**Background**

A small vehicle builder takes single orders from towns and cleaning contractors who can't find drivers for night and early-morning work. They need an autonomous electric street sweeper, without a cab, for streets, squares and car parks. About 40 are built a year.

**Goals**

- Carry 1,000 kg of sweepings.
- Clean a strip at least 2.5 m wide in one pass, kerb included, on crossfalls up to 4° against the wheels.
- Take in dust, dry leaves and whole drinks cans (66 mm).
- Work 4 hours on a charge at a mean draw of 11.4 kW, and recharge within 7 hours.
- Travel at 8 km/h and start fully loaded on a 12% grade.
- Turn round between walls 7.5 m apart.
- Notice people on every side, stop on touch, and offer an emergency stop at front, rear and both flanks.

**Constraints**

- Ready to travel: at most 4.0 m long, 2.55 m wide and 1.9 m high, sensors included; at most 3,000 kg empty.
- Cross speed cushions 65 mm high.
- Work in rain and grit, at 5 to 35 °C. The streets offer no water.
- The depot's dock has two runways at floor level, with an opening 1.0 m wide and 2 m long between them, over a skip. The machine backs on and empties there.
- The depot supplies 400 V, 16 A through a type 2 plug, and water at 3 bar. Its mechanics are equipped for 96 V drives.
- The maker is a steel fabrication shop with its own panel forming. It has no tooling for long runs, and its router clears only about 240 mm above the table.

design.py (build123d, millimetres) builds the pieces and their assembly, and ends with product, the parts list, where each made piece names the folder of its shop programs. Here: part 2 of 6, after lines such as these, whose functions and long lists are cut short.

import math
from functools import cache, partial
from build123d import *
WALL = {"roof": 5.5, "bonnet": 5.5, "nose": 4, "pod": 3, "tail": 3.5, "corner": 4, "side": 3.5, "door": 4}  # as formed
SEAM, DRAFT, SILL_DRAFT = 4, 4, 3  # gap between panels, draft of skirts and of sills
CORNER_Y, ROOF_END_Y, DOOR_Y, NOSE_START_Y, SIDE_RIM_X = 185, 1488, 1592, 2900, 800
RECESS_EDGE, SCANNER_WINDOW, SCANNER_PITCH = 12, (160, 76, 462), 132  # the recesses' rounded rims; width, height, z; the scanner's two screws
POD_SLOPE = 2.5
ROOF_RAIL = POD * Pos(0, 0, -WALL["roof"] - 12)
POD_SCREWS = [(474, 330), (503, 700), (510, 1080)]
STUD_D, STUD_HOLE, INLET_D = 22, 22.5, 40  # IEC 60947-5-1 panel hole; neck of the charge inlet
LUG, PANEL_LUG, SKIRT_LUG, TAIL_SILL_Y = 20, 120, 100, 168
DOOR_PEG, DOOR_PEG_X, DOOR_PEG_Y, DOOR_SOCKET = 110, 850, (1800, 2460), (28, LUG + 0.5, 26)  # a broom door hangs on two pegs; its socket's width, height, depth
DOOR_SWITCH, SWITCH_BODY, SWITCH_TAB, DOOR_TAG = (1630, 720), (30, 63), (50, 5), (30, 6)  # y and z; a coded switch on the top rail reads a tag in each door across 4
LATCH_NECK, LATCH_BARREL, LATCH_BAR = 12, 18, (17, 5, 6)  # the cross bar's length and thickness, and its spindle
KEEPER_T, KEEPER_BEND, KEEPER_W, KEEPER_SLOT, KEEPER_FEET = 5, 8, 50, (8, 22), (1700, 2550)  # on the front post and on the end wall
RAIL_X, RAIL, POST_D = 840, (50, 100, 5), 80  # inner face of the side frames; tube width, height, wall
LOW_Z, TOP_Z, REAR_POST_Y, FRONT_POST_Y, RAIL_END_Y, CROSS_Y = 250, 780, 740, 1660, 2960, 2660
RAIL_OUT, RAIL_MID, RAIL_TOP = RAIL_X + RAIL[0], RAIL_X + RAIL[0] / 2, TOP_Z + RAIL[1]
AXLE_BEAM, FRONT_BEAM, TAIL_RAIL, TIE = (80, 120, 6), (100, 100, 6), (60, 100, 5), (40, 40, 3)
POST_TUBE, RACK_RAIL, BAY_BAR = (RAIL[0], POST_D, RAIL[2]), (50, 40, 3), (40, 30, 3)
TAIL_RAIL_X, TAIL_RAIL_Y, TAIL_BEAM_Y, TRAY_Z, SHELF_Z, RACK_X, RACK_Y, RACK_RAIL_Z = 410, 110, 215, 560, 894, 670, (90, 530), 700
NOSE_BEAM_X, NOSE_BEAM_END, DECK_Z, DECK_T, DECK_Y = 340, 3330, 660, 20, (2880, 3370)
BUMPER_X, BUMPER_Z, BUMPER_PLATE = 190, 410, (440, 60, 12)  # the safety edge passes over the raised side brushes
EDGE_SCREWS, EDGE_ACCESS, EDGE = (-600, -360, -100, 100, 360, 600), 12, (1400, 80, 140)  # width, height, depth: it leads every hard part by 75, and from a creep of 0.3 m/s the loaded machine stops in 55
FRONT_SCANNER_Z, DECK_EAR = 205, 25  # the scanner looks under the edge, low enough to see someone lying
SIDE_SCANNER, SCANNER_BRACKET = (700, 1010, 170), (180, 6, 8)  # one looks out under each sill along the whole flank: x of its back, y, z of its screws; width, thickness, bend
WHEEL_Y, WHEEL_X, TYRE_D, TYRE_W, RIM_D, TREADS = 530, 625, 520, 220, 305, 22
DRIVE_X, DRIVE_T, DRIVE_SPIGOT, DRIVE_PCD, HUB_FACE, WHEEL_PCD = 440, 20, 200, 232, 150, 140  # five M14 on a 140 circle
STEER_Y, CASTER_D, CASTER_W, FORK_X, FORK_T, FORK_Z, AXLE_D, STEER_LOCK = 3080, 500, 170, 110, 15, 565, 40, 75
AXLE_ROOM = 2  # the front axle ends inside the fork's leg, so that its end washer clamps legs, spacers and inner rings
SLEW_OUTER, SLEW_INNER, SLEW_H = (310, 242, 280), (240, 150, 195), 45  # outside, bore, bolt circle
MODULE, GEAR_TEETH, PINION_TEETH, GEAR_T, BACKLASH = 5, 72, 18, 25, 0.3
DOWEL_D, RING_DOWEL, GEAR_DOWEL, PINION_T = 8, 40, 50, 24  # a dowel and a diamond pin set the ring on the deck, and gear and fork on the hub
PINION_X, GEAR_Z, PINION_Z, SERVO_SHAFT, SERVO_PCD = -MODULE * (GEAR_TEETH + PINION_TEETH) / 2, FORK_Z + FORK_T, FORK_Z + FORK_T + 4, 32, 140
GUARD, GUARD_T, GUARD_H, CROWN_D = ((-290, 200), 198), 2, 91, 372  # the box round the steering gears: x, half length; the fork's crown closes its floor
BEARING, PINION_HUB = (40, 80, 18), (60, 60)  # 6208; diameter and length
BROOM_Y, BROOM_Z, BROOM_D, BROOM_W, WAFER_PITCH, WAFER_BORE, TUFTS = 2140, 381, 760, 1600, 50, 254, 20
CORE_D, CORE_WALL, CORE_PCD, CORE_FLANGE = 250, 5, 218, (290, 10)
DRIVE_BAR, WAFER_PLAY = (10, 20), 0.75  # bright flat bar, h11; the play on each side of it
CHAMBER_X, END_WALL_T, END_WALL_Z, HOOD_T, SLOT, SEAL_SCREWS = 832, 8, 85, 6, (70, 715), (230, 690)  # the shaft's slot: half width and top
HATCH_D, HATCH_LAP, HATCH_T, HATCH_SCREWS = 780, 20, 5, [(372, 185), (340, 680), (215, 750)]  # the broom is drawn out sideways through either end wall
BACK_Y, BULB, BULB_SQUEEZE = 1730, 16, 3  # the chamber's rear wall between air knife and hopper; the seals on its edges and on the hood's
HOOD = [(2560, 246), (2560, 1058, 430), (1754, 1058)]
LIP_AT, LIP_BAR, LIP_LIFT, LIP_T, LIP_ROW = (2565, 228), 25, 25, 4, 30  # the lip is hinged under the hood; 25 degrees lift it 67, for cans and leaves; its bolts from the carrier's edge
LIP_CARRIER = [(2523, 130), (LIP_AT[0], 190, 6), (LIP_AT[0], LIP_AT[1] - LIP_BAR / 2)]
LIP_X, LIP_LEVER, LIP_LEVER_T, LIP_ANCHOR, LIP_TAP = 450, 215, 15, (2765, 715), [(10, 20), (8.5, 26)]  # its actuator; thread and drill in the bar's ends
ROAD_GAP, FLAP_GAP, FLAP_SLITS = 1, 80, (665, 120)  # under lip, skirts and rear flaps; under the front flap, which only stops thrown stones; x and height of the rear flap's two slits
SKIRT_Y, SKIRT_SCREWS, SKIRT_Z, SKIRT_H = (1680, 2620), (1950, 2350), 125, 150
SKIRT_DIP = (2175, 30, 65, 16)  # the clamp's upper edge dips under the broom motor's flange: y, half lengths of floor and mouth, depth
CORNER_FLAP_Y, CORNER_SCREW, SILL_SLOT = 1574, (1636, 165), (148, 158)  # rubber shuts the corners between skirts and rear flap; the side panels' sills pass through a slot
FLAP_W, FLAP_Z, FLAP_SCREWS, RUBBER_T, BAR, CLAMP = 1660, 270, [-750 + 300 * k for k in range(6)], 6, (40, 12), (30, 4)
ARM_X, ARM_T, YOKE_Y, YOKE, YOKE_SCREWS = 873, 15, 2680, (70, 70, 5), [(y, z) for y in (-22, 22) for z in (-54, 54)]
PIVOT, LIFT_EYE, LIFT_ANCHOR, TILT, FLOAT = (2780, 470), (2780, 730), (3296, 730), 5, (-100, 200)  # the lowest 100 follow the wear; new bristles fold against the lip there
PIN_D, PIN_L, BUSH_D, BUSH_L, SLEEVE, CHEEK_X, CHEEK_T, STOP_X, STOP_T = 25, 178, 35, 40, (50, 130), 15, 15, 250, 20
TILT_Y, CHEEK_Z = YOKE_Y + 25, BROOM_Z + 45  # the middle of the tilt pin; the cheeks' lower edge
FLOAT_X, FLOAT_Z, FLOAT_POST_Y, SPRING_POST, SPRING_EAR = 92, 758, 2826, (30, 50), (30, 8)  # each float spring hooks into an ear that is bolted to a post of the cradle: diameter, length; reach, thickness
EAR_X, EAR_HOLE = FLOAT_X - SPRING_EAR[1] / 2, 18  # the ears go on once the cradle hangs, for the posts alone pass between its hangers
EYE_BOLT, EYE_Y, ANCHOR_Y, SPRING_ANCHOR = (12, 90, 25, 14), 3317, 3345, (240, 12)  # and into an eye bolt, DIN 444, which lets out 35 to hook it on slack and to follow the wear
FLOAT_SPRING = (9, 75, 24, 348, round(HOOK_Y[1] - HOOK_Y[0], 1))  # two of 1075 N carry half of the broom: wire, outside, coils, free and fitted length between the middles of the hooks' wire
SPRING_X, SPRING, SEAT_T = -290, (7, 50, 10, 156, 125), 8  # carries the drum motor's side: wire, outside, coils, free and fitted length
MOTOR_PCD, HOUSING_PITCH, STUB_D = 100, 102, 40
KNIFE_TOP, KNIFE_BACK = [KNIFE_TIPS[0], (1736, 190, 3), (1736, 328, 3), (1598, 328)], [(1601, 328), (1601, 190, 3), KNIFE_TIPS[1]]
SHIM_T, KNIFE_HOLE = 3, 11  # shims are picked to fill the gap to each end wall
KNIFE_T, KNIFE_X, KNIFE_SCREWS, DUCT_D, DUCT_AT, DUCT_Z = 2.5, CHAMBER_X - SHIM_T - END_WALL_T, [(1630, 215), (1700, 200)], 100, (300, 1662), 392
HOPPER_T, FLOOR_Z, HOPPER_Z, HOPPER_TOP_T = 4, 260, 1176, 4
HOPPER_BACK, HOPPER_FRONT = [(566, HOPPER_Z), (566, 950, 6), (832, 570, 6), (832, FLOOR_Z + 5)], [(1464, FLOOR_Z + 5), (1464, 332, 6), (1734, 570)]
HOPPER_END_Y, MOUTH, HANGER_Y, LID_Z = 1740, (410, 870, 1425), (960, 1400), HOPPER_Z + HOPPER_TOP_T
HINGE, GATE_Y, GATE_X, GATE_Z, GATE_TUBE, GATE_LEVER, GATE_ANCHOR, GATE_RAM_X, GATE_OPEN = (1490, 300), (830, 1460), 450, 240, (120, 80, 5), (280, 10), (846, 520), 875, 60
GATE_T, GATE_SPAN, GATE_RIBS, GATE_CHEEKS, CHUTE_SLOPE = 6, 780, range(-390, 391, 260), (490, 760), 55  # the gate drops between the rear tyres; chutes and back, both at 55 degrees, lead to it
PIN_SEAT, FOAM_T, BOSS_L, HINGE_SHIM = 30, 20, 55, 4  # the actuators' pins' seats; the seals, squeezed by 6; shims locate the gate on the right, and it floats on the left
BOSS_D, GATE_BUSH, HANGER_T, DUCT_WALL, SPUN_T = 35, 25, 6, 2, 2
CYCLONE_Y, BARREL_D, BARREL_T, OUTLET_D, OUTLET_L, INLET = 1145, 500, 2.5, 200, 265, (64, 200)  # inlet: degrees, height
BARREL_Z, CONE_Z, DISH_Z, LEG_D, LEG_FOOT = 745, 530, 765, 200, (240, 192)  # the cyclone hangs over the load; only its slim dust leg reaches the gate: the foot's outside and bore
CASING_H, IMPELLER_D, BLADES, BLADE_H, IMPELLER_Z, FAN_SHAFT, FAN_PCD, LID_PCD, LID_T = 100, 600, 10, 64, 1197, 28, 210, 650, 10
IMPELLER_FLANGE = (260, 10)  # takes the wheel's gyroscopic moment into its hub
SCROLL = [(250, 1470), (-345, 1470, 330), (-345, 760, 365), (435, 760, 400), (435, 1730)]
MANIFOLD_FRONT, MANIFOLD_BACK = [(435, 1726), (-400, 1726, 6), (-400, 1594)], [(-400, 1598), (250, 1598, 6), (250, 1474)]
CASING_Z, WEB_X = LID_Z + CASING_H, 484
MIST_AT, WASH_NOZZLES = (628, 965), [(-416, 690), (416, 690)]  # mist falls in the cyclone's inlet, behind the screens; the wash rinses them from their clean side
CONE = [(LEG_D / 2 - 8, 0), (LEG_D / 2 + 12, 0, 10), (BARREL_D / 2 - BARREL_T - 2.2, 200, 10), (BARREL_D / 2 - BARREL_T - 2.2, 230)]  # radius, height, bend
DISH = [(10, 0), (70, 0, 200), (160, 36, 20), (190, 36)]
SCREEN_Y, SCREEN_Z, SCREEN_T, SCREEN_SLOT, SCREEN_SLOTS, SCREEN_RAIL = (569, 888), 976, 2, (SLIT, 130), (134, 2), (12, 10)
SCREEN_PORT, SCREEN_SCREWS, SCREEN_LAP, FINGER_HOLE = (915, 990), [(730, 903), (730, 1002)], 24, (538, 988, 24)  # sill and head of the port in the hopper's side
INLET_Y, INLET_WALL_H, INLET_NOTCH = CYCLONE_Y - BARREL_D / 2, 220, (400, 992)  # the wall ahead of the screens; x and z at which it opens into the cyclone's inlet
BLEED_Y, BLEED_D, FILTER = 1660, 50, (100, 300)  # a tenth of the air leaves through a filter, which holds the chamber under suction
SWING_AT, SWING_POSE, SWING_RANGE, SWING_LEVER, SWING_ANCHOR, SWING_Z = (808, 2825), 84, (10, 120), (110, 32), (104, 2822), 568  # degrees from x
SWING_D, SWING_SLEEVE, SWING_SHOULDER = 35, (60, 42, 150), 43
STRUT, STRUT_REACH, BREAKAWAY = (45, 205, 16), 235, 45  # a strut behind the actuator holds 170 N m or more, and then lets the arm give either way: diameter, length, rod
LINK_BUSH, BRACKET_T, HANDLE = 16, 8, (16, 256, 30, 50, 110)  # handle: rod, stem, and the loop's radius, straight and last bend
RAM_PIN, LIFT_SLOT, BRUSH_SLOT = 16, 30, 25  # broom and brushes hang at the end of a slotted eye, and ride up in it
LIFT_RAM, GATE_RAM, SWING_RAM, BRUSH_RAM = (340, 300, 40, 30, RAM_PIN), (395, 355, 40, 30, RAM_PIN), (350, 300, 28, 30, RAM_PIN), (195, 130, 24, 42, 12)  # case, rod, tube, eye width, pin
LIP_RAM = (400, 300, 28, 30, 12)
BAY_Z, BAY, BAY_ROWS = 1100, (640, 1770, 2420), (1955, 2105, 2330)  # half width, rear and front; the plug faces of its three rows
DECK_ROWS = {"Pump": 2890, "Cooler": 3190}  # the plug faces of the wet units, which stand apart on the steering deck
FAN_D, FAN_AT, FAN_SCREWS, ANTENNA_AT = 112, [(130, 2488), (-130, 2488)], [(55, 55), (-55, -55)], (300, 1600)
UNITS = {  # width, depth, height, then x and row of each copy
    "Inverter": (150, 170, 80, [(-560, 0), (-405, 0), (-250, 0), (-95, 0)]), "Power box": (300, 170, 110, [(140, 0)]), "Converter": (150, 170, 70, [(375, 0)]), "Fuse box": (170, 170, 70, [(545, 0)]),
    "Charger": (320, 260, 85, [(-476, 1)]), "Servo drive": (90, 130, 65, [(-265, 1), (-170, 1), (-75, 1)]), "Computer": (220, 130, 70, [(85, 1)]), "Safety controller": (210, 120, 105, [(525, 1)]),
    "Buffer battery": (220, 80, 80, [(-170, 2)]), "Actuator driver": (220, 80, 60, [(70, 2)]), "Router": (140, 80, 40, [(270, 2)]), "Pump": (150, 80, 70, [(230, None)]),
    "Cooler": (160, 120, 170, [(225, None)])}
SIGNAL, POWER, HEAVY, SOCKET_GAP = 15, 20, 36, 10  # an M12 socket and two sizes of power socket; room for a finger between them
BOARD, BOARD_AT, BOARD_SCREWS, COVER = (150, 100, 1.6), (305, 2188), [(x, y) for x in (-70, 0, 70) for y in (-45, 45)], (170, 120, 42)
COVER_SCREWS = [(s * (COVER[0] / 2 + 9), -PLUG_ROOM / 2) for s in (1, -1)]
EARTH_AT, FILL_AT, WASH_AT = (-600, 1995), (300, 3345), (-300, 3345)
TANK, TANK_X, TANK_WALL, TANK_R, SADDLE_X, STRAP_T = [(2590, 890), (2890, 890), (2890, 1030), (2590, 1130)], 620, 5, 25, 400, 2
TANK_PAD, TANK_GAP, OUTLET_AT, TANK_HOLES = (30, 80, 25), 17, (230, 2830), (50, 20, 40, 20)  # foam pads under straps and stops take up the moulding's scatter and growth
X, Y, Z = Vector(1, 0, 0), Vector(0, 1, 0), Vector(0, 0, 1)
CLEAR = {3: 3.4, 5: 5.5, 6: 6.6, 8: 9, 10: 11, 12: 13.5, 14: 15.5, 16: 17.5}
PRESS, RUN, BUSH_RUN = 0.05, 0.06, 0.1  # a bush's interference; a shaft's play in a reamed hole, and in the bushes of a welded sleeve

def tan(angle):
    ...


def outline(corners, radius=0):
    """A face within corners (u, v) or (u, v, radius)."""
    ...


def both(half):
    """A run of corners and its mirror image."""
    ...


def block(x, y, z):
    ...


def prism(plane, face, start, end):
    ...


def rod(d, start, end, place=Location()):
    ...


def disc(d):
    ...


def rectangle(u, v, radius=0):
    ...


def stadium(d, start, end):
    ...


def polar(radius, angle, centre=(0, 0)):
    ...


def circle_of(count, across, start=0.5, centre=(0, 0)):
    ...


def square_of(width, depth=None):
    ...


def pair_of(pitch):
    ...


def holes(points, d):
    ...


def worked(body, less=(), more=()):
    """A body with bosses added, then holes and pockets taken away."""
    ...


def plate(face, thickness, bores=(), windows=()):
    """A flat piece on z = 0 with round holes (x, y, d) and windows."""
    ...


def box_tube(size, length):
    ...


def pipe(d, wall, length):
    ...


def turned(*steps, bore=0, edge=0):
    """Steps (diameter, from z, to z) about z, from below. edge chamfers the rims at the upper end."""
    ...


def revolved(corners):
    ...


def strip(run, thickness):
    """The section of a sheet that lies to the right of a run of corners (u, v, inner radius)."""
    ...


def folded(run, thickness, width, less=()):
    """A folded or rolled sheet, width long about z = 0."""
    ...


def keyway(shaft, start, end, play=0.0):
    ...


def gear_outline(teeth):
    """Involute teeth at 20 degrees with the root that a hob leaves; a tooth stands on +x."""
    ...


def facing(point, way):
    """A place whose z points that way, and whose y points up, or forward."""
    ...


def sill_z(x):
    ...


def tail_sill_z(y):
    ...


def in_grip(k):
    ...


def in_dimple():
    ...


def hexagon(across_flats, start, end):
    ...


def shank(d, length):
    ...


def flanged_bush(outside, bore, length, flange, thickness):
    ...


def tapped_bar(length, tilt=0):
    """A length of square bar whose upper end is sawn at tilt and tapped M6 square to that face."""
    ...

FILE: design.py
def make_rack_rail():
    return box_tube(RACK_RAIL, RACK_Y[1] - RACK_Y[0] + TIE[0])


def make_nose_beam():
    return box_tube(RAIL, NOSE_BEAM_END - CROSS_Y)


def make_steering_deck():  # two ears at its rear carry the side brushes' anchors
    x, (rear, front), (ear_x, ear_y) = NOSE_BEAM_X + RAIL[0] / 2 + 10, (y - STEER_Y for y in DECK_Y), (SWING_ANCHOR[0], SWING_ANCHOR[1] - STEER_Y - DECK_EAR)
    half = [(ear_x - DECK_EAR, rear, 10), (ear_x - DECK_EAR, ear_y, 20), (ear_x + DECK_EAR, ear_y, 20), (ear_x + DECK_EAR, rear, 10), (x, rear, 15), (x, front, 15)]
    bores = [(0, 0, 120), *holes(circle_of(8, SLEW_OUTER[2]), CLEAR[12]), *holes(circle_of(2, SLEW_OUTER[2]), DOWEL_D), (PINION_X, 0, 90.4), *((x, y - STEER_Y, 16) for x, y in (FILL_AT, WASH_AT)),
             *holes(circle_of(4, SERVO_PCD, centre=(PINION_X, 0)), 10), *((x, y - STEER_Y, 6) for x, y in screwed(*DECK_ROWS))]
    return plate(outline(both(half)), DECK_T, bores)


def make_bumper_post():
    return box_tube(TIE, DECK_Z - FRONT_SCANNER_Z + TIE[0] / 2)


def make_bumper_beam():  # carries the safety edge, whose screws pass the rear wall and bear on the front one
    return worked(box_tube(TIE, EDGE[0]), [rod(d, 0, TIE[0], facing((0, 0, EDGE[0] / 2 + x), way)) for x in EDGE_SCREWS for d, way in ((CLEAR[6], X), (EDGE_ACCESS, -X))])


def make_bumper_plate():  # carries the front safety scanner
    width, height, thickness = BUMPER_PLATE
    return plate(rectangle((-width / 2, width / 2), (-height / 2, height / 2), 8), thickness, holes(pair_of(SCANNER_PITCH), 6))


def scanner_run():
    (x, _, z), (_, thickness, bend) = SIDE_SCANNER, SCANNER_BRACKET
    return [(RAIL_OUT - 8, LOW_Z - thickness), (x, LOW_Z - thickness, bend), (x, z - 20)]


def make_scanner_bracket():  # reaches in from under the lower rail
    (x, _, z), (width, thickness, _) = SIDE_SCANNER, SCANNER_BRACKET
    return folded(scanner_run(), thickness, width, [rod(6, -thickness - 1, 1, facing((x, z, at), X)) for at, _ in pair_of(SCANNER_PITCH)])


def make_switch_tab():
    width, thickness = SWITCH_TAB
    return plate(rectangle((-width / 2, width / 2), (-28, TOP_Z + 40 - DOOR_SWITCH[1]), 6), thickness, [(0, 0, STUD_HOLE)])


def make_pivot_hanger():
    y, z = PIVOT
    return plate(outline([(-110, TOP_Z - z, 0), (-34, 10, 30), (-34, -34, 33), (34, -34, 33), (34, 50, 60), (-32, TOP_Z - z, 0)]), 20, [(0, 0, PIN_D)])


def make_anchor_lug():
    low, front = DECK_Z + DECK_T - LIFT_ANCHOR[1], ANCHOR_Y - LIFT_ANCHOR[0]
    return plate(outline([(-22, low, 0), (front, low, 0), (front, 45, 0), (-22, 18, 20)]), CHEEK_T, [(0, 0, RAM_PIN)])


def make_spring_anchor():
    (width, thickness), low = SPRING_ANCHOR, DECK_Z + DECK_T - FLOAT_Z
    return plate(outline(both([(width / 2, low, 0), (width / 2, 26, 20)])), thickness, holes(pair_of(2 * FLOAT_X), CLEAR[12]))


def make_lip_lug():  # hangs under the front beam
    top = TOP_Z - LIP_ANCHOR[1]
    return plate(outline([(-85, top, 0), (-10, -14, 14), (14, -14, 13), (14, 10, 10), (-16, top, 0)]), LIP_LEVER_T, [(0, 0, 10)])


def make_gate_lug():  # z runs aft from the pin, along the post
    return worked(block((-PIN_SEAT / 2, PIN_SEAT / 2), (-30, 30), (-22, GATE_ANCHOR[0] - REAR_POST_Y - 10)), [rod(RAM_PIN, -PIN_SEAT, PIN_SEAT, facing((0, 0, 0), X))])


def tapped_boss(d, length):
    """Round bar that takes an ISO 7379 shoulder screw of 20."""
    return worked(rod(d, 0, length), [rod(16, length - 26, length), rod(14, length - 34, length)])


def make_hinge_boss():  # bright bar, h9, which slips into its drilled hole
    return tapped_boss(BOSS_D, BOSS_L)


def make_hopper_pad():
    return plate(rectangle((-21, 21), (-40, 40), 3), 15, [(4, 0, 12)])


def make_swing_gusset():
    x, y = SWING_AT
    return plate(outline([(-150, CROSS_Y + 20 - y), (RAIL_OUT - x - 8, CROSS_Y + 20 - y), (RAIL_OUT - x - 8, 75), (-45, 75), (-150, -50)], 10), 15, [(0, 0, SWING_SLEEVE[0] + 0.4)])


def make_swing_sleeve():
    return turned((SWING_SLEEVE[0], 0, SWING_SLEEVE[2]), bore=SWING_SLEEVE[1], edge=1)


def make_anchor_post():
    length = DECK_Z - SWING_Z - 15 - SWING_RAM[3]
    return worked(rod(30, 0, length), [rod(12, 0, 24), rod(10.2, 0, 30)])


def make_end_wall():
    (front, top), low, end = (HOOD[1][0] + 20, HOOD[1][1] + 18), END_WALL_Z, HOPPER_END_Y + 2
    corners = [(DOOR_Y + 2, low, 5), (SKIRT_Y[1], low, 5), (SKIRT_Y[1], 280, 20), (front, 320, 20), (front, top, 448), (end, top, 0), (end, 562, 0), (DOOR_Y + 2, 430, 0)]
    bores = [*holes(KNIFE_SCREWS, KNIFE_HOLE), (*CORNER_SCREW, 8), (*LIP_AT, LINK_BUSH), *((BROOM_Y + s * y, z, 8) for s in (1, -1) for y, z in HATCH_SCREWS)]
    return plate(outline(corners), END_WALL_T, bores, [Pos(BROOM_Y, BROOM_Z) * disc(HATCH_D)])


def make_broom_hatch():  # lies flush in the end wall; its slot passes over the drum motor's flange
    half, top = SLOT
    bores = [(y - BROOM_Y, SKIRT_Z, 8) for y in SKIRT_SCREWS] + [(s * (half + 20), z, 6) for s in (1, -1) for z in SEAL_SCREWS]
    windows = [rectangle((-half, half), (-half, top), 50), rectangle((-HATCH_D, HATCH_D), (-half, END_WALL_Z))]
    return plate(Pos(0, BROOM_Z) * disc(HATCH_D - 2), END_WALL_T, bores, windows)


def make_hatch_flange():  # laps the seam beside the slot's seal, from the skirt to the top rail
    near, far, low, top = SLOT[0] + 36, HATCH_D / 2 + 5, 155, TOP_Z - 5
    face = outline([(300, low, 0), (far, low, 10), (far, 690, 20), (230, top, 20), (near, top, 0), (near, 700, 0)])
    return plate(face, HATCH_T, holes(HATCH_SCREWS, CLEAR[8]), [Pos(0, BROOM_Z) * disc(HATCH_D - 2 * HATCH_LAP)])


def back_edges():
    """The lower and upper edge of the chamber's rear wall, each a squeezed seal away from air knife and hopper."""
    (y0, z0, _), (y1, z1) = HOPPER_FRONT[1:]
    slope, reach = math.atan2(z1 - z0, y1 - y0), BULB / 2 - BULB_SQUEEZE
    under = z0 + (BACK_Y - HOOD_T / 2 - y0) * math.tan(slope) - (HOPPER_T + reach) / math.cos(slope)
    return KNIFE_TOP[-1][1] + KNIFE_T + reach + BULB / 2 + 2, round(under - BULB / 2 - 2)


def make_chamber_back():
    return plate(rectangle((-CHAMBER_X, CHAMBER_X), back_edges()), HOOD_T)


def make_edge_seal():  # its channel grips a sheet that ends at y = 0
    with BuildPart() as part:
        with BuildSketch():
            add(rectangle((-6, 6), (-14, 4), 2))
            with Locations((0, BULB / 2 + 2)):
                Circle(BULB / 2)
            add(rectangle((0.1 - HOOD_T / 2, HOOD_T / 2 - 0.1), (-15, 0)), mode=Mode.SUBTRACT)
        extrude(amount=CHAMBER_X - 1, both=True)
    return part.part


def make_hood():
    return folded(HOOD, HOOD_T, 2 * CHAMBER_X)


def make_lip_carrier():
    return folded(LIP_CARRIER, LIP_T, FLAP_W)


def make_lip_bar():  # each end takes an ISO 7379 shoulder screw of 12
    length = 2 * (CHAMBER_X - 1)
    return worked(rod(LIP_BAR, 0, length), [rod(d, 0, depth, end) for end in (Location(), facing((0, 0, length), -Z)) for d, depth in LIP_TAP])


def make_lip_lever():  # its root saddles the bar
    half = LIP_BAR / 2 - 0.5
    return plate(outline([(7, -half, 0), (LIP_LEVER + half, -half, 11), (LIP_LEVER + half, half, 11), (7, half, 0)]), LIP_LEVER_T, [(0, 0, LIP_BAR + 0.2), (LIP_LEVER, 0, 10)])


def make_flap_bar():
    return plate(rectangle((-800, 800), (-BAR[0] / 2, BAR[0] / 2)), BAR[1], [(x, 0, 8) for x in FLAP_SCREWS])


def make_bay_bar():
    return box_tube(BAY_BAR, 2 * BAY[0])


def unit_places(name):
    _, depth, _, copies = UNITS[name]
    if name in DECK_ROWS:
        return [Location((x, DECK_ROWS[name] + depth / 2, DECK_Z + DECK_T), (0, 0, 180)) for x, _ in copies]
    return [Location((x, BAY_ROWS[row] + (depth if row else -depth) / 2, BAY_Z), (0, 0, 180 * (row > 0))) for x, row in copies]


def unit_screws(name):
    width, depth = UNITS[name][:2]
    return square_of(width - 16, depth - 16)[::1 if width > 147 else 3]


def screwed(*units):
    return [tuple((place * Pos(*at)).position)[:2] for name in units for place in unit_places(name) for at in unit_screws(name)]


def make_electrics_bay():  # two fans in a tongue at its front blow air up from the nose, and aft along the units' fins
    (half, rear, front), (tongue, tip) = BAY, (at + 70 for at in FAN_AT[0])
    screws = [*screwed(*(name for name in UNITS if name not in DECK_ROWS)), EARTH_AT, *((u + x, v + y) for u, v in FAN_AT for x, y in FAN_SCREWS), *((BOARD_AT[0] + x, BOARD_AT[1] + y) for x, y in COVER_SCREWS)]
    bores = holes(screws, 6) + holes(FAN_AT, FAN_D) + [(BOARD_AT[0] + x, BOARD_AT[1] + y, 3) for x, y in BOARD_SCREWS]
    return plate(outline(both([(half, rear), (half, front), (tongue, front), (tongue, tip)]), 15), 6, bores)


def strap_feet():
    return TANK[0][0] - TANK_GAP - 24, TANK[1][0] + TANK_GAP + 24


def make_tank_saddle():
    return plate(rectangle((-30, 30), (strap_feet()[0] - 18, strap_feet()[1] + 18), 5), 10, [(0, y, 8) for y in strap_feet()])


def make_tank_stop():
    return box_tube(TIE, 100)


def make_panel_lug():
    return tapped_bar(PANEL_LUG)


def make_skirt_lug():
    return tapped_bar(SKIRT_LUG, DRAFT)


def sill_post_length():
    return LOW_Z - sill_z(RAIL_MID) - WALL["side"]


def make_sill_post():
    return tapped_bar(sill_post_length(), SILL_DRAFT)


def tail_post_length():
    return TRAY_Z - TAIL_RAIL[1] - tail_sill_z(TAIL_SILL_Y) - WALL["tail"]


def make_tail_post():
    return tapped_bar(tail_post_length(), SILL_DRAFT)


def make_door_peg():
    return block((-LUG / 2, LUG / 2), (-LUG / 2, LUG / 2), (0, DOOR_PEG))


def make_door_socket():  # z = 0 is bonded to the door while it hangs in place; the slot lets the door grow
    width, height, depth = DOOR_SOCKET
    with BuildPart() as part:
        with BuildSketch():
            RectangleRounded(width + 36, height + 30, 6)
        extrude(amount=4)
        with BuildSketch(Plane.XY.offset(4)):
            RectangleRounded(width + 12, height + 12, 4)
            Rectangle(width, height, mode=Mode.SUBTRACT)
        extrude(amount=depth)
        chamfer(part.faces().sort_by(Axis.Z)[-1].inner_wires()[0].edges(), 3)
    return part.part


def keeper_run(front):
    """In plan: from its foot out to the end of the latches' necks, and along behind them."""
    x, y = tuple((in_dimple() if front else in_grip(0)).position)[:2]
    x -= LATCH_NECK + 0.1
    if front:
        return [(x, y + 30), (x, KEEPER_FEET[1], KEEPER_BEND), (CHAMBER_X + END_WALL_T, KEEPER_FEET[1])]
    return [(RAIL_OUT, KEEPER_FEET[0]), (x, KEEPER_FEET[0], KEEPER_BEND), (x, y - 30)]


def keeper(front, latches):
    width, height = KEEPER_SLOT
    slot = rectangle((-width / 2, width / 2), (-height / 2, height / 2), 1)
    return folded(keeper_run(front), KEEPER_T, KEEPER_W, [prism(Plane.YZ, Pos(place.position.Y, 0) * slot, RAIL_OUT, 1000) for place in latches])


def make_front_keeper():
    return keeper(True, [in_dimple()])


def make_rear_keeper():
    return keeper(False, [in_grip(0), in_grip(1)])


# ---------------------------------------------------------------- rear wheels and steering
def finned(d, start, end, count):
    """A motor's body with cooling ribs."""
    ribs = [polar(r, 360 * (k + step) / count) for k in range(count) for r, step in ((d / 2 - 6, 0), (d / 2, 0.15), (d / 2, 0.45), (d / 2 - 6, 0.6))]
    return prism(Plane.XY, outline(ribs), start, end)


def make_wheel_drive():  # z = 0 on the outer face of the drive plate: encoder, brake, motor, spigot, flange, planetary gear
    body = turned((70, -275, -250), (150, -250, -190), (176, -190, -DRIVE_T), (DRIVE_SPIGOT - RUN, -DRIVE_T, 0), (260, 0, 22), (190, 22, HUB_FACE - 22), edge=4)
    return worked(body, [rod(110.2, 40, HUB_FACE), *(rod(12, 0, 22, Pos(*p)) for p in circle_of(8, DRIVE_PCD))], [finned(194, -180, -40, 18), rod(HEAVY, 60, 96, facing((0, 0, -215), Y))])


def wheel_studs():
    return circle_of(5, WHEEL_PCD, 1.25)

def make_wheel_hub():
    return worked(turned((110, 40, HUB_FACE - 20), (184, HUB_FACE - 20, HUB_FACE), (94, HUB_FACE, HUB_FACE + 26), edge=3), [rod(14, HUB_FACE - 20, HUB_FACE, Pos(*p)) for p in wheel_studs()])


def make_wheel_rim():  # z = 0 in the middle of the tyre
    r, half, face = RIM_D / 2, TYRE_W / 2 - 22, DRIVE_X + DRIVE_T + HUB_FACE - WHEEL_X
    section = [(47.1, face), (100, face), (r - 6, face + 40), (r - 6, -half), (r + 14, -half - 8), (r + 14, -half), (r, -half), (r, half), (r + 14, half), (r + 14, half + 8), (r - 6, half), (r - 6, face + 50), (98, face + 8), (47.1, face + 8)]
    return worked(revolved(section), [rod(CLEAR[14], face, face + 8, Pos(*p)) for p in wheel_studs()])


def make_tyre():
    r, half, bead = TYRE_D / 2, TYRE_W / 2, TYRE_W / 2 - 22
    side = [(RIM_D / 2, bead, 0), (RIM_D / 2 + 16, bead, 0), (RIM_D / 2 + 40, half + 2, 40), (r, half - 4, 42)]
    grooves = [Rot(0, 0, 360 * (k + 0.5 * (s < 0)) / TREADS) * block((r - 34, r + 5), (-9, 9), sorted((s * (half - 42), s * (half + 5)))) for k in range(TREADS) for s in (1, -1)]
    ribs = [revolved([(r - 10, z - 6), (r + 5, z - 6), (r + 5, z + 6), (r - 10, z + 6)]) for z in (-42, 0, 42)]
    return worked(revolved(side + [(a, -b, c) for a, b, c in side[::-1]]), grooves + ribs)


def make_slewing_ring():
    outside, bore, bolts = SLEW_OUTER
    return plate(disc(outside), SLEW_H, [(0, 0, bore), *holes(circle_of(8, bolts), 12), *holes(circle_of(2, bolts), DOWEL_D + 0.04)])


def make_slewing_hub():
    outside, bore, bolts = SLEW_INNER
    return plate(disc(SLEW_OUTER[1] - 0.1), SLEW_H, [(0, 0, bore), *holes(circle_of(8, bolts), 12), *holes(circle_of(2, bolts), DOWEL_D + 0.04)])


def fork_bores(dowel):
    return [(0, 0, 140), *holes(circle_of(8, SLEW_INNER[2]), CLEAR[12]), *holes(circle_of(2, SLEW_INNER[2]), dowel)]


def make_steering_gear():
    return plate(gear_outline(GEAR_TEETH), GEAR_T, fork_bores(DOWEL_D))


def make_steering_pinion():
    return worked(plate(gear_outline(PINION_TEETH), PINION_T), [rod(SERVO_SHAFT, 0, 70), keyway(SERVO_SHAFT, 0, 70)], [rod(PINION_HUB[0], PINION_T, PINION_HUB[1])])


def make_steering_servo():
    body = turned((90, -10, 0), (110, 0, 130))
    motor = [prism(Plane.XY, rectangle((-65, 65), (-65, 65), 12), 0, 14), prism(Plane.XY, rectangle((-42, 42), (-42, 42), 10), 130, 255), rod(70, 255, 280), rod(20, 40, 62, facing((0, 0, 230), -Y))]
    return worked(body, [rod(45.1, -10, 60), *(rod(CLEAR[10], 0, 14, Pos(*p)) for p in circle_of(4, SERVO_PCD))], motor)


def keyed_shaft(d, tip, shoulder, collar, end, thread):
    """An output shaft with its parallel key and tapped tip, pointing to -z."""
    return worked(turned((d - 0.02, tip, shoulder), (collar, shoulder, end)), [rod(thread, tip, tip + 3 * thread)], [keyway(d, tip + 3, shoulder - 3, 0.03)])


def make_servo_shaft():
    tip = PINION_Z - DECK_Z - DECK_T
    return keyed_shaft(SERVO_SHAFT, tip + 1, tip + 60, 45, 60, 12)


def make_fork_crown():
    return plate(disc(CROWN_D), FORK_T, fork_bores(DOWEL_D + 0.2))


def guard_run():
    (left, right), half = GUARD
    return [(right, -half), (right, half, 3), (left, half)]


def guard_posts():
    (left, right), half = GUARD
    return [(x, s * (half - LUG)) for x in (left + LUG, right - LUG) for s in (1, -1)]


def make_guard_wall():
    return folded(guard_run(), GUARD_T, GUARD_H)


def make_guard_floor():
    (left, right), half = GUARD
    return plate(rectangle((left - GUARD_T, right + GUARD_T), (-half - GUARD_T, half + GUARD_T), 3), GUARD_T, [(0, 0, CROWN_D + 8), *holes(guard_posts(), CLEAR[6])])


def make_guard_post():
    return tapped_bar(GUARD_H)


def make_fork_leg():
    top = FORK_Z - CASTER_D / 2
    return plate(outline([(-125, top, 0), (-125, top - 60, 40), (-42, -50, 45), (42, -50, 45), (125, top - 60, 40), (125, top, 0)]), FORK_T, [(0, 0, AXLE_D + 0.3)])


def make_fork_rib():
    return plate(rectangle((-FORK_X, FORK_X), (-50, 0)), 10)


def headed_pin(d, length, head):
    return worked(turned((head, -10, 0), (d, 0, length), edge=1), [rod(12, length - 24, length), rod(10.2, length - 32, length)])


def make_front_axle():
    return headed_pin(AXLE_D - 0.02, 2 * (FORK_X + FORK_T) - AXLE_ROOM, 50)


def make_axle_spacer():
    return turned((50, 0, FORK_X - CASTER_W / 2 + 5), bore=AXLE_D + 0.5, edge=0.5)


def make_bearing_spacer():
    return turned((50, 0, CASTER_W - 10 - 2 * BEARING[2]), bore=AXLE_D + 0.5, edge=0.5)


def make_front_wheel():
    r, half, (_, seat_d, width) = CASTER_D / 2, CASTER_W / 2, BEARING
    side = [(36, half - 5 - width), ((seat_d - 0.02) / 2, half - 5 - width), ((seat_d - 0.02) / 2, half), (58, half), (62, 14, 8), (r - 62, 14, 8), (r - 58, half), (r, half - 6, 22)]
    return revolved(side + [(c[0], -c[1], *c[2:]) for c in side[::-1]])


def make_bearing_inner():  # with the row of balls
    return turned((54, 0, 4), (68, 4, BEARING[2] - 4), (54, BEARING[2] - 4, BEARING[2]), bore=BEARING[0])


def make_bearing_outer():
    return worked(rod(BEARING[1], 0, BEARING[2]), [turned((54.1, 0, 3.97), (68.06, 3.97, BEARING[2] - 3.97), (54.1, BEARING[2] - 3.97, BEARING[2]))])


# ---------------------------------------------------------------- actuators: the rear eye at the origin, its pin along x, the stroke along y
def ram_eye(size, slot=None):
    """An eye and its hole: round for the pin, or a slot between two values of y for a slider on the pin."""
    eye, pin = size[3:]
    outside, hole = (stadium(1.75 * (pin + 4), *slot), stadium(pin + 4.1, *slot)) if slot else (disc(2 * pin), disc(pin))
    return prism(Plane.YZ, outside, 0.5 - eye / 2, eye / 2 - 0.5), prism(Plane.YZ, hole, -eye, eye)


def ram_case(size, slot=0, tapped=False):
    length, _, tube, eye, pin = size
    along, wide, motor = facing((0, 0, 0), Y), 1.5 * tube, 1.35 * tube
    gear = prism(Plane.XZ, rectangle((-wide / 2, wide / 2), (-wide / 2, motor + wide / 2), 0.45 * wide), -0.7 * tube - 40, -0.7 * tube)
    bosses, bore = [rod(tube, 0.7 * tube, length, along), rod(1.35 * tube, 0.7 * tube, 3.6 * tube + 20, Pos(0, 0, motor) * along)], rod(0.7 * tube + 0.1, 0.7 * tube + 30, length, along)
    if tapped:
        return worked(gear, [bore, rod(12, 0, 0.7 * tube + 20, along)], bosses)
    lug, hole = ram_eye(size, slot and (-slot, 0))
    return worked(gear, [bore, hole], [*bosses, lug, block((-min(eye, wide) / 2 + 2, min(eye, wide) / 2 - 2), (0, 0.7 * tube + 2), (-0.7 * pin, 0.7 * pin))])


def ram_rod(size, slot=0):
    lug, hole = ram_eye(size, slot and (-slot, 0))
    neck = [block((0.5 - size[3] / 2, size[3] / 2 - 0.5), (-slot - 1.25 * size[4], -slot), (-size[4], size[4]))] if slot else []
    return worked(rod(0.7 * size[2], slot, size[1], facing((0, 0, 0), -Y)), [hole], [lug, *neck])


def ram_slider(size):
    eye, pin = size[3:]
    return prism(Plane.YZ, disc(pin + 4) - disc(pin), 0.5 - eye / 2, eye / 2 - 0.5)


def make_swing_strut():  # with the switch that reports when it gives
    d, length, bore = STRUT
    along, (lug, hole) = facing((0, 0, 0), Y), ram_eye(SWING_RAM)
    return worked(rod(d, 22, length, along), [hole, rod(bore + 0.1, 50, length, along)], [lug, rod(22, 0, 22, along), rod(SIGNAL, -d / 2 - 10, 0, Pos(0, length / 2))])


def strut_shoulder():
    return STRUT_REACH + 0.7 * SWING_RAM[2]


def make_strut_rod():  # screwed into the back of the actuator
    along = facing((0, 0, 0), Y)
    return worked(rod(STRUT[2], 100, strut_shoulder(), along), more=[rod(12, strut_shoulder(), strut_shoulder() + 18, along)])


# ---------------------------------------------------------------- main broom
def make_pivot_sleeve():
    return turned((SLEEVE[0], 0, SLEEVE[1]), bore=BUSH_D, edge=1)


def make_pivot_bush():
    return flanged_bush(BUSH_D, PIN_D, BUSH_L, 45, 3.5)


def make_pivot_pin():
    return headed_pin(PIN_D - BUSH_RUN, PIN_L, 35)


def stop_level():
    return round(BROOM_Z + YOKE[1] / 2 / math.cos(math.radians(TILT)) + STOP_X * tan(TILT), 1)


def make_cradle_cheek():
    low, rear, top = CHEEK_Z - PIVOT[1], TILT_Y - PIN_L / 2 - PIVOT[0], LIFT_EYE[1] - PIVOT[1]
    notch, high, eye, (post, post_z) = YOKE_Y - PIVOT[0], stop_level() + STOP_T - PIVOT[1], LIFT_EYE[0] - PIVOT[0], (FLOAT_POST_Y - PIVOT[0], FLOAT_Z - PIVOT[1])
    corners = [(rear, low, 0), (notch - 30, low, 0), (notch - 30, high, 0), (notch + 30, high, 0), (notch + 30, low, 0), (42, low, 20), (42, 40, 60), (eye + 27, top - 22, 20),
               (post + 25, post_z - 20, 24), (post + 25, post_z + 25, 24), (post - 7, post_z + 25, 22), (eye - 26, top + 15, 24), (-42, 90, 60), (rear, low + 50, 12)]
    return plate(outline(corners), CHEEK_T, [(0, 0, SLEEVE[0] + 0.4), (eye, top, RAM_PIN), (post, post_z, SPRING_POST[0] + 0.4)])


def make_spring_post():
    return tapped_boss(*SPRING_POST)


def make_ear_spacer():
    return pipe(SPRING_POST[0], (SPRING_POST[0] - EAR_HOLE) / 2, EAR_X - CHEEK_X - SPRING_POST[1])


def make_spring_ear():
    (reach, thickness), ring_r = SPRING_EAR, SPRING_POST[0] / 2 + 3
    face = outline([(-ring_r, -ring_r, 16), (8, -ring_r, 20), (reach + 16, -12, 10), (reach + 16, 12, 10), (8, ring_r, 20), (-ring_r, ring_r, 16)])
    return plate(face, thickness, [(0, 0, EAR_HOLE), (reach, 0, EYE_BOLT[0])])


def make_float_spring():
    return pipe(FLOAT_SPRING[1], FLOAT_SPRING[0], FLOAT_SPRING[4])


def make_cradle_plate():
    x = CHEEK_X + CHEEK_T + 10
    return plate(outline([(-x, CHEEK_Z - BROOM_Z, 0), (-x, -x, 30), (x, -x, 30), (x, CHEEK_Z - BROOM_Z, 0)]), 20, [(0, 0, PIN_D)])


def make_tilt_stop():
    return block((-30, 30), (0, STOP_T), (-STOP_X, STOP_X))


def seat_run():
    top = BROOM_Z + YOKE[1] / 2 + SPRING[4]
    return [(10 - STOP_X, stop_level() + STOP_T), (10 - STOP_X, top, 12), (SPRING_X - 32, top)]


def make_spring_seat():
    return folded(seat_run(), SEAT_T, 54)


def make_spring_peg():
    return rod(32, 0, 16)


def make_balance_spring():
    return pipe(SPRING[1], SPRING[0], SPRING[4])


def make_yoke_tube():
    length = 2 * (ARM_X - ARM_T)
    return worked(box_tube(YOKE, length), [rod(SLEEVE[0], -50, 50, facing((0, 0, length / 2), X))])


def make_yoke_flange():
    return plate(rectangle((-42, 42), (-74, 74), 10), ARM_T, holes(YOKE_SCREWS, 12))


def broom_arm(bores):
    reach = YOKE_Y - BROOM_Y
    face = outline([(-76, -76, 30), (90, -76, 80), (180, -50, 80), (reach - 120, -50, 80), (reach - 50, -74, 40), (reach + 42, -74, 10),
                    (reach + 42, 74, 10), (reach - 50, 74, 40), (reach - 120, 50, 80), (180, 50, 80), (90, 76, 80), (-76, 76, 30)])
    return plate(face, ARM_T, bores + [(reach + y, z, CLEAR[12]) for y, z in YOKE_SCREWS])


def make_drive_arm():
    return broom_arm([(0, 0, 50), *holes(circle_of(4, MOTOR_PCD), CLEAR[12])])


def make_idler_arm():
    return broom_arm([(0, 0, 60), *holes(square_of(HOUSING_PITCH), 14)])


def make_broom_core():
    return pipe(CORE_D, CORE_WALL, BROOM_W)


def make_drive_bar():
    return block((0, DRIVE_BAR[0]), (-DRIVE_BAR[1] / 2, DRIVE_BAR[1] / 2), (0, BROOM_W))


def make_core_ring():
    return plate(disc(CORE_D - 2 * CORE_WALL - 0.4), 12, [(0, 0, 196), *holes(circle_of(6, CORE_PCD), 8)])


def make_idler_flange():
    return plate(disc(CORE_FLANGE[0]), CORE_FLANGE[1], holes(circle_of(6, CORE_PCD), CLEAR[8]))


def make_broom_stub():
    shoulder = ARM_X + ARM_T - BROOM_W / 2 - CORE_FLANGE[1]
    return turned((50, 0, shoulder + 2), (STUB_D, shoulder + 2, shoulder + 52), edge=1)


def make_wafer():
    r, root, half = BROOM_D / 2, WAFER_BORE / 2 + 28, 180 / TUFTS
    tufts = [polar(*p) for k in range(TUFTS) for p in ((root, 2 * half * k), (r, 2 * half * k + 0.3 * half), (r, 2 * half * k + 1.7 * half))]
    core, (high, wide) = CORE_D / 2, (DRIVE_BAR[0] + WAFER_PLAY, DRIVE_BAR[1] / 2 + WAFER_PLAY)  # the notches flare over the drive bars' 3 mm welds
    notch = outline([(core - 5, -wide - 9), (core + 4, -wide), (core + high, -wide), (core + high, wide), (core + 4, wide), (core - 5, wide + 9)])
    notches = [Rot(0, 0, turn) * Pos(0, WAFER_PLAY - 0.1) * notch for turn in (0, 180)]  # as it lies when driven
    body = plate(outline(tufts), WAFER_PITCH - 12, [(0, 0, WAFER_BORE)], notches)
    return worked(body, more=[plate(disc(2 * root - 20), WAFER_PITCH, [(0, 0, WAFER_BORE)], notches)])


def broom_ports():
    """Where the coolant enters and leaves the broom motor's shaft."""
    return [facing((0, s * 23, ARM_X + ARM_T + 28 - BROOM_W / 2), Y * s) for s in (1, -1)]


def make_broom_motor():  # z = 0 at the core's end: the stator stands in the drum, in a water jacket, on a hollow shaft with a flange for the arm
    end = ARM_X - BROOM_W / 2
    body = turned((170, -330, -40), (40, -40, end - 15), (128, end - 15, end), (50 - 0.4, end, end + ARM_T), (46, end + ARM_T, end + ARM_T + 46))
    return worked(body, [*(rod(12, end - 15, end, Pos(*p)) for p in circle_of(4, MOTOR_PCD)), *(rod(11, -8, 1, port) for port in broom_ports())])


def make_broom_drum():
    body = turned((192, -350, 0), (CORE_FLANGE[0], 0, CORE_FLANGE[1]))
    return worked(body, [turned((170.2, -330.1, -39.9), (40.1, -39.9, 20)), *(rod(CLEAR[8], 0, 20, Pos(*p)) for p in circle_of(6, CORE_PCD))])


def make_bearing_housing():  # UCF 208
    flange = plate(rectangle((-65, 65), (-65, 65), 14), 15, holes(square_of(HOUSING_PITCH), 16))
    return worked(flange, [turned((54.1, 0, 11.95), (62.1, 11.95, 26.05), (54.1, 26.05, 40))], [turned((104, 15, 36), edge=5)])


def make_bearing_insert():
    return worked(turned((54, 0, 10), (62, 10, 24), (54, 24, 47), bore=STUB_D), [rod(8, 19, 30, facing((0, 0, 41), X))])


def make_slot_seal():
    reach = SLOT[0] + 32
    slits = [rectangle((-5, reach - 28), (BROOM_Z + rise - 0.75, BROOM_Z + rise + 0.75)) for rise in range(-125, 326, 25) if abs(rise) > 33]  # fingers that fold aside for the shaft
    return plate(rectangle((0.5, reach), (190, SLOT[1] + 25)), 3, [(reach - 12, z, CLEAR[6]) for z in SEAL_SCREWS], [rectangle((-5, 38), (BROOM_Z - 33, BROOM_Z + 33), 12), *slits])


def make_seal_clamp():
    return plate(rectangle((-10, 10), (205, 715), 2), 3, [(0, z, CLEAR[6]) for z in SEAL_SCREWS])


def make_side_skirt():
    section = outline([(0, ROAD_GAP), (22, ROAD_GAP, 5), (22, 80, 5), (6, 80), (6, ROAD_GAP + SKIRT_H), (0, ROAD_GAP + SKIRT_H)])
    return worked(prism(Plane.XZ, section, -SKIRT_Y[1], -SKIRT_Y[0]), [rod(CLEAR[8], -1, 10, facing((0, y, SKIRT_Z), X)) for y in SKIRT_SCREWS])


def make_skirt_clamp():  # its raised end holds the corner flap
    (rear, front), (y, z), (middle, floor, mouth, depth) = SKIRT_Y, CORNER_SCREW, SKIRT_DIP
    dip = [(middle + mouth, SKIRT_H), (middle + floor, SKIRT_H - depth), (middle - floor, SKIRT_H - depth), (middle - mouth, SKIRT_H)]
    face = outline([(y - 36, 82), (front, 82), (front, SKIRT_H), *dip, (rear, SKIRT_H), (y + 24, z + 17), (y - 36, z + 17)], 6)
    return plate(face, 6, [(y, z, CLEAR[8]), *((at, SKIRT_Z, CLEAR[8]) for at in SKIRT_SCREWS)])


def make_corner_flap():  # its tongue covers the slit between end wall and rear flap
    rear, front, (y, z) = CORNER_FLAP_Y, SKIRT_Y[0], CORNER_SCREW
    face = outline([(rear, ROAD_GAP), (front, ROAD_GAP), (front, z + 21), (y - 24, z + 21), (y - 24, LOW_Z - 1), (rear, LOW_Z - 1)])
    return plate(face, RUBBER_T, [(y, z, CLEAR[8])], [rectangle((rear - 1, DOOR_Y - SEAM + 1), SILL_SLOT)])


def rubber_strip(drop, width=FLAP_W, notches=()):
    """A flap that hangs so far below its row of bolts."""
    return plate(rectangle((-width / 2, width / 2), (-drop, 20)), RUBBER_T, [(x, 0, CLEAR[8]) for x in FLAP_SCREWS], notches)


def make_flap():  # notched for the lip's lever
    side = LIP_RAM[3] / 2 - LIP_X
    return rubber_strip(FLAP_Z - FLAP_GAP, notches=[rectangle((side - 3, side + LIP_LEVER_T + 3), (-FLAP_Z, LIP_AT[1] + LIP_BAR / 2 + 4 - FLAP_Z))])


def make_rear_flap():  # reaches the corner flaps; two slits let its ends fold over a stone
    top, half, (x, height) = FLAP_Z + 5, CHAMBER_X + END_WALL_T - 0.5, FLAP_SLITS
    slots = [rectangle(sorted((s * (SIDE_RIM_X - 3), s * (half + 1))), [z - top for z in SILL_SLOT]) for s in (1, -1)]
    return rubber_strip(top - ROAD_GAP, 2 * half, slots + [rectangle((s * x - 1, s * x + 1), (-top, height - top)) for s in (1, -1)])


def lip_seat():
    """The middle of the lip's row of bolts, under its carrier; y points up the slope."""
    (y0, z0), (y1, z1, _), _ = LIP_CARRIER
    return facing((0, y0, z0), (0, z1 - z0, y0 - y1)) * Pos(0, LIP_ROW, LIP_T)


def make_ground_lip():
    underside = Plane(lip_seat() * Pos(0, 0, BAR[1] + RUBBER_T))
    return rubber_strip(math.floor((underside.origin.Z - ROAD_GAP) / underside.y_dir.Z))


def make_flap_clamp():
    return plate(rectangle((-810, 810), (-CLAMP[0] / 2, CLAMP[0] / 2), 3), CLAMP[1], [(x, 0, CLEAR[8]) for x in FLAP_SCREWS])


def make_knife_front():
    return folded(KNIFE_TOP, KNIFE_T, 2 * KNIFE_X, [rod(DUCT_D - 4, 320, 340, facing((DUCT_AT[1], 0, s * DUCT_AT[0]), Y)) for s in (1, -1)])


def make_knife_back():
    return folded(KNIFE_BACK, KNIFE_T, 2 * KNIFE_X)


def make_knife_end():
    return plate(outline([(1595, 331), (1595, 186), (1763, END_WALL_Z - 1), (1773, 92), (1743, 191), (1743, 331)], 3), END_WALL_T, holes(KNIFE_SCREWS, 8))


def make_knife_shim():
    return plate(rectangle((1610, 1720), (184, 232), 5), SHIM_T, holes(KNIFE_SCREWS, KNIFE_HOLE))


def make_knife_rib():  # ties the lips, so that the blower's pressure doesn't open the slit
    along = lambda tip, root, share: tuple(a + (b - a) * share for a, b in zip(tip, root))
    top, back = KNIFE_TOP[:2], KNIFE_BACK[:0:-1]
    return plate(outline([along(*back, 0.6), along(*back, 0.08), along(*top, 0.1), along(*top, 0.8)]), KNIFE_T)


def make_knife_bar():
    return make_flap_bar()


def make_knife_neck():
    return pipe(DUCT_D, DUCT_WALL, 45)


def make_duct_hose():
    return pipe(DUCT_D + 8, 4.4, 92)


def make_hose_clamp():
    return worked(pipe(DUCT_D + 10, 1, 14), more=[block((DUCT_D / 2 + 4.5, DUCT_D / 2 + 16), (-12, 12), (1, 13))])


# ---------------------------------------------------------------- hopper, cyclone and blower
def screen_port(lap=0):
    """The corners of a screen's port, or of what laps it, from its upper rear one anticlockwise. Its lower rear corner follows the hopper's back."""
    (rear, front), (sill, head), (knee, foot) = SCREEN_Y, SCREEN_PORT, HOPPER_BACK[1:3]
    slope = (foot[0] - knee[0]) / (knee[1] - foot[1])
    return [(rear - 1, head + lap), (rear - 1, knee[1] + 10 - 2 * lap), (rear + (knee[1] + 10 - sill - lap) * slope, sill - lap), (front + 1 + lap, sill - lap), (front + 1 + lap, head + lap)]


def make_hopper_side():
    (rear, knee, _), (upright, foot, _) = HOPPER_BACK[1:3]
    corners = [(upright - 10, FLOOR_Z + 5), (1474, FLOOR_Z + 5), (1474, 327), (HOPPER_END_Y, 563), (HOPPER_END_Y, HOPPER_Z), (rear - 10, HOPPER_Z), (rear - 10, knee - 4), (upright - 10, foot - 4)]
    return plate(outline(corners), HOPPER_T, holes(SCREEN_SCREWS, 6), [outline(screen_port(), 2)])


def make_hopper_back():
    return folded(HOPPER_BACK, HOPPER_T, 2 * CHAMBER_X)


def make_hopper_front():
    (y0, z0, _), (y1, z1) = HOPPER_FRONT[1:]
    slope = math.atan2(z1 - z0, y1 - y0)
    middle = z0 + (DUCT_AT[1] - y0) * math.tan(slope) - HOPPER_T / 2 / math.cos(slope)
    port = Face(Wire([Edge.make_ellipse(DUCT_D / 2 / math.cos(slope) + HOPPER_T / 2 * math.tan(slope) + 0.1, DUCT_D / 2 + 0.15)]))
    planes = [Plane((DUCT_AT[1], middle, s * DUCT_AT[0]), x_dir=(math.cos(slope), math.sin(slope), 0), z_dir=(math.sin(slope), -math.cos(slope), 0)) for s in (1, -1)]
    return folded(HOPPER_FRONT, HOPPER_T, 2 * CHAMBER_X, [prism(plane, port, -HOPPER_T, HOPPER_T) for plane in planes])


def make_hopper_header():
    return plate(rectangle((-CHAMBER_X, CHAMBER_X), (HOOD[-1][1] - 10, HOPPER_Z)), HOPPER_T)


def make_hopper_roof():
    x = CHAMBER_X + HOPPER_T
    bores = [(0, CYCLONE_Y, OUTLET_D + 0.4), *((s * DUCT_AT[0], DUCT_AT[1], DUCT_D + 0.4) for s in (1, -1)), *holes([MIST_AT, *WASH_NOZZLES], 10)]
    return plate(rectangle((-x, x), (556, HOPPER_END_Y), 3), HOPPER_TOP_T, bores)


def make_hopper_rim():
    x, (half, rear, front) = CHAMBER_X + HOPPER_T, MOUTH
    return plate(rectangle((-x, x), (822, 1474), 3), 5, windows=[rectangle((-half, half), (rear, front), 20)])


def chute_top():
    """The height at which a chute meets the hopper's side."""
    return FLOOR_Z + 5 + (CHAMBER_X - MOUTH[0] - 3) * tan(CHUTE_SLOPE)


def make_chute():  # x forward, y up the slope; its edges follow the hopper's back and front
    (rear, high, _), (upright, low, _), foot = HOPPER_BACK[1:]
    top, along = chute_top(), lambda z: (z - foot[1]) / math.sin(math.radians(CHUTE_SLOPE))
    corners = [foot, HOPPER_FRONT[0], HOPPER_FRONT[1], HOPPER_FRONT[2], (HOPPER_FRONT[2][0], top), (upright + (rear - upright) * (top - low) / (high - low), top), (upright, low)]
    return plate(outline([(c[0], along(c[1])) for c in corners]), HOPPER_T)


def make_chute_cap():  # closes the room under a chute at the hopper's mouth
    rise = chute_top() - HOPPER_FRONT[2][1]
    return plate(outline([(0, 0), (0, rise), (-rise / tan(CHUTE_SLOPE), 0)]), HOPPER_T)


def hanger_run():
    x, z = CHAMBER_X + HOPPER_T + HANGER_T, RAIL_TOP + 15 + HANGER_T
    return [(x, z + 74), (x, z, 9), (RAIL_OUT, z)]


def make_hopper_hanger():
    return folded(hanger_run(), HANGER_T, 80, [rod(CLEAR[12], RAIL_TOP, RAIL_TOP + 25, facing((RAIL_MID + 4, 0, 0), Y))])


def make_return_duct():
    return pipe(DUCT_D, DUCT_WALL, LID_Z - DUCT_Z)


def make_cyclone_barrel():  # rolled, with its seam on +x and the inlet window opposite
    r, height = BARREL_D / 2, HOPPER_Z - BARREL_Z
    window = prism(Plane.XY, outline([(0, 0), polar(2 * r, 180), polar(2 * r, 180 + INLET[0])]), height - INLET[1], height)
    return worked(pipe(BARREL_D, BARREL_T, height), [window, block((r - 10, r + 10), (-0.1, 0.1), (0, height))])


def make_dust_leg():
    return pipe(LEG_D, DUCT_WALL, CONE_Z - SPUN_T - FLOOR_Z - 5)


def barrel_foot(thickness):
    return plate(disc(LEG_FOOT[0]), thickness, [(0, 0, LEG_FOOT[1])])


def make_barrel_flange():
    return barrel_foot(5)


def make_inlet_wall():
    (x, z), low = INLET_NOTCH, HOPPER_Z - INLET_WALL_H
    return plate(outline([(-CHAMBER_X, low), (CHAMBER_X, low), (CHAMBER_X, z), (x, z, 20), (x, HOPPER_Z), (-CHAMBER_X, HOPPER_Z)]), HOPPER_T)


def inlet_corner():
    """Where the baffle's front face meets the barrel, from the cyclone's axis."""
    y = round(polar(BARREL_D / 2, INLET[0] - 90)[1]) + HOPPER_T
    return math.sqrt((BARREL_D / 2) ** 2 - y * y), y


def make_inlet_baffle():
    return plate(rectangle((inlet_corner()[0] + 0.1, CHAMBER_X), (-INLET[1], 0)), HOPPER_T)


def make_inlet_floor():
    return plate(rectangle((60, CHAMBER_X), (-BARREL_D / 2, inlet_corner()[1])), HOPPER_T, [(0, 0, BARREL_D)])


def make_inlet_screen():  # from the hopper's middle to its cover; the ribs between the slots span the rails
    length, depth, (width, slot) = CHAMBER_X + HOPPER_T - 0.5, SCREEN_Y[1] - SCREEN_Y[0], SCREEN_SLOT
    with BuildPart() as part:
        with BuildSketch():
            Rectangle(length, depth)
            with GridLocations(2 * width, slot + 15, *SCREEN_SLOTS):
                Rectangle(width, slot, mode=Mode.SUBTRACT)
        extrude(amount=SCREEN_T)
    return part.part


def make_screen_rail():
    width, height = SCREEN_RAIL
    return block((-width / 2, width / 2), (-height / 2, height / 2), (-CHAMBER_X, CHAMBER_X))


def make_screen_cover():  # a finger draws it out by the ear that stands behind the hopper
    (y, z, d), (_, *corners) = FINGER_HOLE, screen_port(SCREEN_LAP)
    ear = [(y - d, SCREEN_PORT[1] + SCREEN_LAP), (y - d, z - d)]
    return plate(outline(ear + corners, 6), HOPPER_T, [FINGER_HOLE, *holes(SCREEN_SCREWS, CLEAR[6])])


def make_outlet_tube():
    return pipe(OUTLET_D, DUCT_WALL, OUTLET_L)


def spun(run):
    with BuildPart() as part:
        with BuildSketch(Plane.XZ):
            add(strip(run, SPUN_T))
        revolve(axis=Axis.Z)
    return part.part


def make_cyclone_cone():
    return spun(CONE)


def make_cyclone_dish():
    return spun(DISH)


def make_dish_stay():
    return plate(rectangle((168, BARREL_D / 2), (-20, 20)) & disc(BARREL_D - 2 * BARREL_T - 0.4), HOPPER_T)


def make_scroll():
    return folded(SCROLL, HOPPER_T, CASING_H)


def make_manifold_front():
    return folded(MANIFOLD_FRONT, HOPPER_T, CASING_H, [rod(BLEED_D, -1, 10, facing((MANIFOLD_FRONT[-1][0], BLEED_Y, 0), -X))])


def make_manifold_back():
    return folded(MANIFOLD_BACK, HOPPER_T, CASING_H)


def make_filter_neck():  # z = 0 on the manifold's end, with a barb behind it
    return turned((BLEED_D + 2, -12, -HOPPER_T - 0.6), (BLEED_D + 0.4, -HOPPER_T - 0.6, 0), (BLEED_D + 10, 0, 20), bore=BLEED_D - 6)


def make_bleed_filter():  # the cartridge lies on the hopper's roof
    d, length = FILTER
    return worked(rod(BLEED_D + 10, 20, 60), [rod(BLEED_D - 6, 20, 76)], [rod(d, -65, length - 65, facing((0, 0, 76), X))])


def make_casing_top():
    face = outline([(-362, 743, 380), (452, 743, 415), (452, HOPPER_END_Y, 10), (-415, HOPPER_END_Y, 10), (-415, 1582, 10), (-362, 1582, 10)])
    return plate(face, 8, [(0, CYCLONE_Y, IMPELLER_D + 16), (*ANTENNA_AT, 6), *holes(circle_of(8, LID_PCD, centre=(0, CYCLONE_Y)), 8)])


def make_motor_plate():
    return plate(disc(LID_PCD + 30), LID_T, [(0, 0, 110.4), *holes(circle_of(8, LID_PCD), CLEAR[8]), *holes(circle_of(4, FAN_PCD), 10)])


def make_blower_motor():
    body = turned((110, -6, 0), (240, 0, 12), (170, 12, 105), (120, 105, 115), edge=4)
    return worked(body, [rod(40.1, -6, 90), *(rod(CLEAR[10], 0, 12, Pos(*p)) for p in circle_of(4, FAN_PCD))], [finned(184, 12, 98, 20), rod(32, 0, 50, facing((0, 60, 23), Y))])


def make_blower_shaft():
    top = IMPELLER_Z + 85 - CASING_Z - 8 - LID_T
    return keyed_shaft(FAN_SHAFT, top - 59, top, 40, 90, 8)


def keyed_hub(outside, shaft, length):
    return worked(turned((outside, 0, length), bore=shaft, edge=1), [keyway(shaft, 0, length)])


def make_impeller_hub():
    return keyed_hub(70, FAN_SHAFT, 60)


def make_impeller_disc():
    return plate(disc(IMPELLER_D), 4, [(0, 0, 70.3)])


def make_impeller_flange():
    return plate(disc(IMPELLER_FLANGE[0]), IMPELLER_FLANGE[1], [(0, 0, 70.3)])


def make_impeller_shroud():
    return plate(disc(IMPELLER_D), 3, [(0, 0, OUTLET_D + 4)])


def make_impeller_blade():
    return plate(rectangle((0, 200), (0, BLADE_H)), 3)

def make_roof_web():
    rail = ROOF_RAIL.position
    top = lambda y: rail.Z + (y - rail.Y) * tan(POD_SLOPE)
    return plate(outline([(700, LID_Z), (1400, LID_Z), (1400, top(1400)), (700, top(700))]), 4, [(y, LID_Z + 62, 70) for y in (800, 960, 1120, 1280)])


def make_roof_rail():
    return plate(outline([(455, 300), (494, 300), (522, 690), (528, 1110), (470, 1110), (470, 690)], 6), 12, holes(POD_SCREWS, 6))


def make_nozzle(bore):
    return worked(shank(10, 18), [rod(bore, -18, 25)], [hexagon(17, 0, 10), rod(9, 10, 25)])


def make_gate_plate():
    return plate(rectangle((-GATE_X, GATE_X), GATE_Y, 10), GATE_T)


def make_gate_tube():
    return box_tube(GATE_TUBE, 2 * GATE_SPAN)
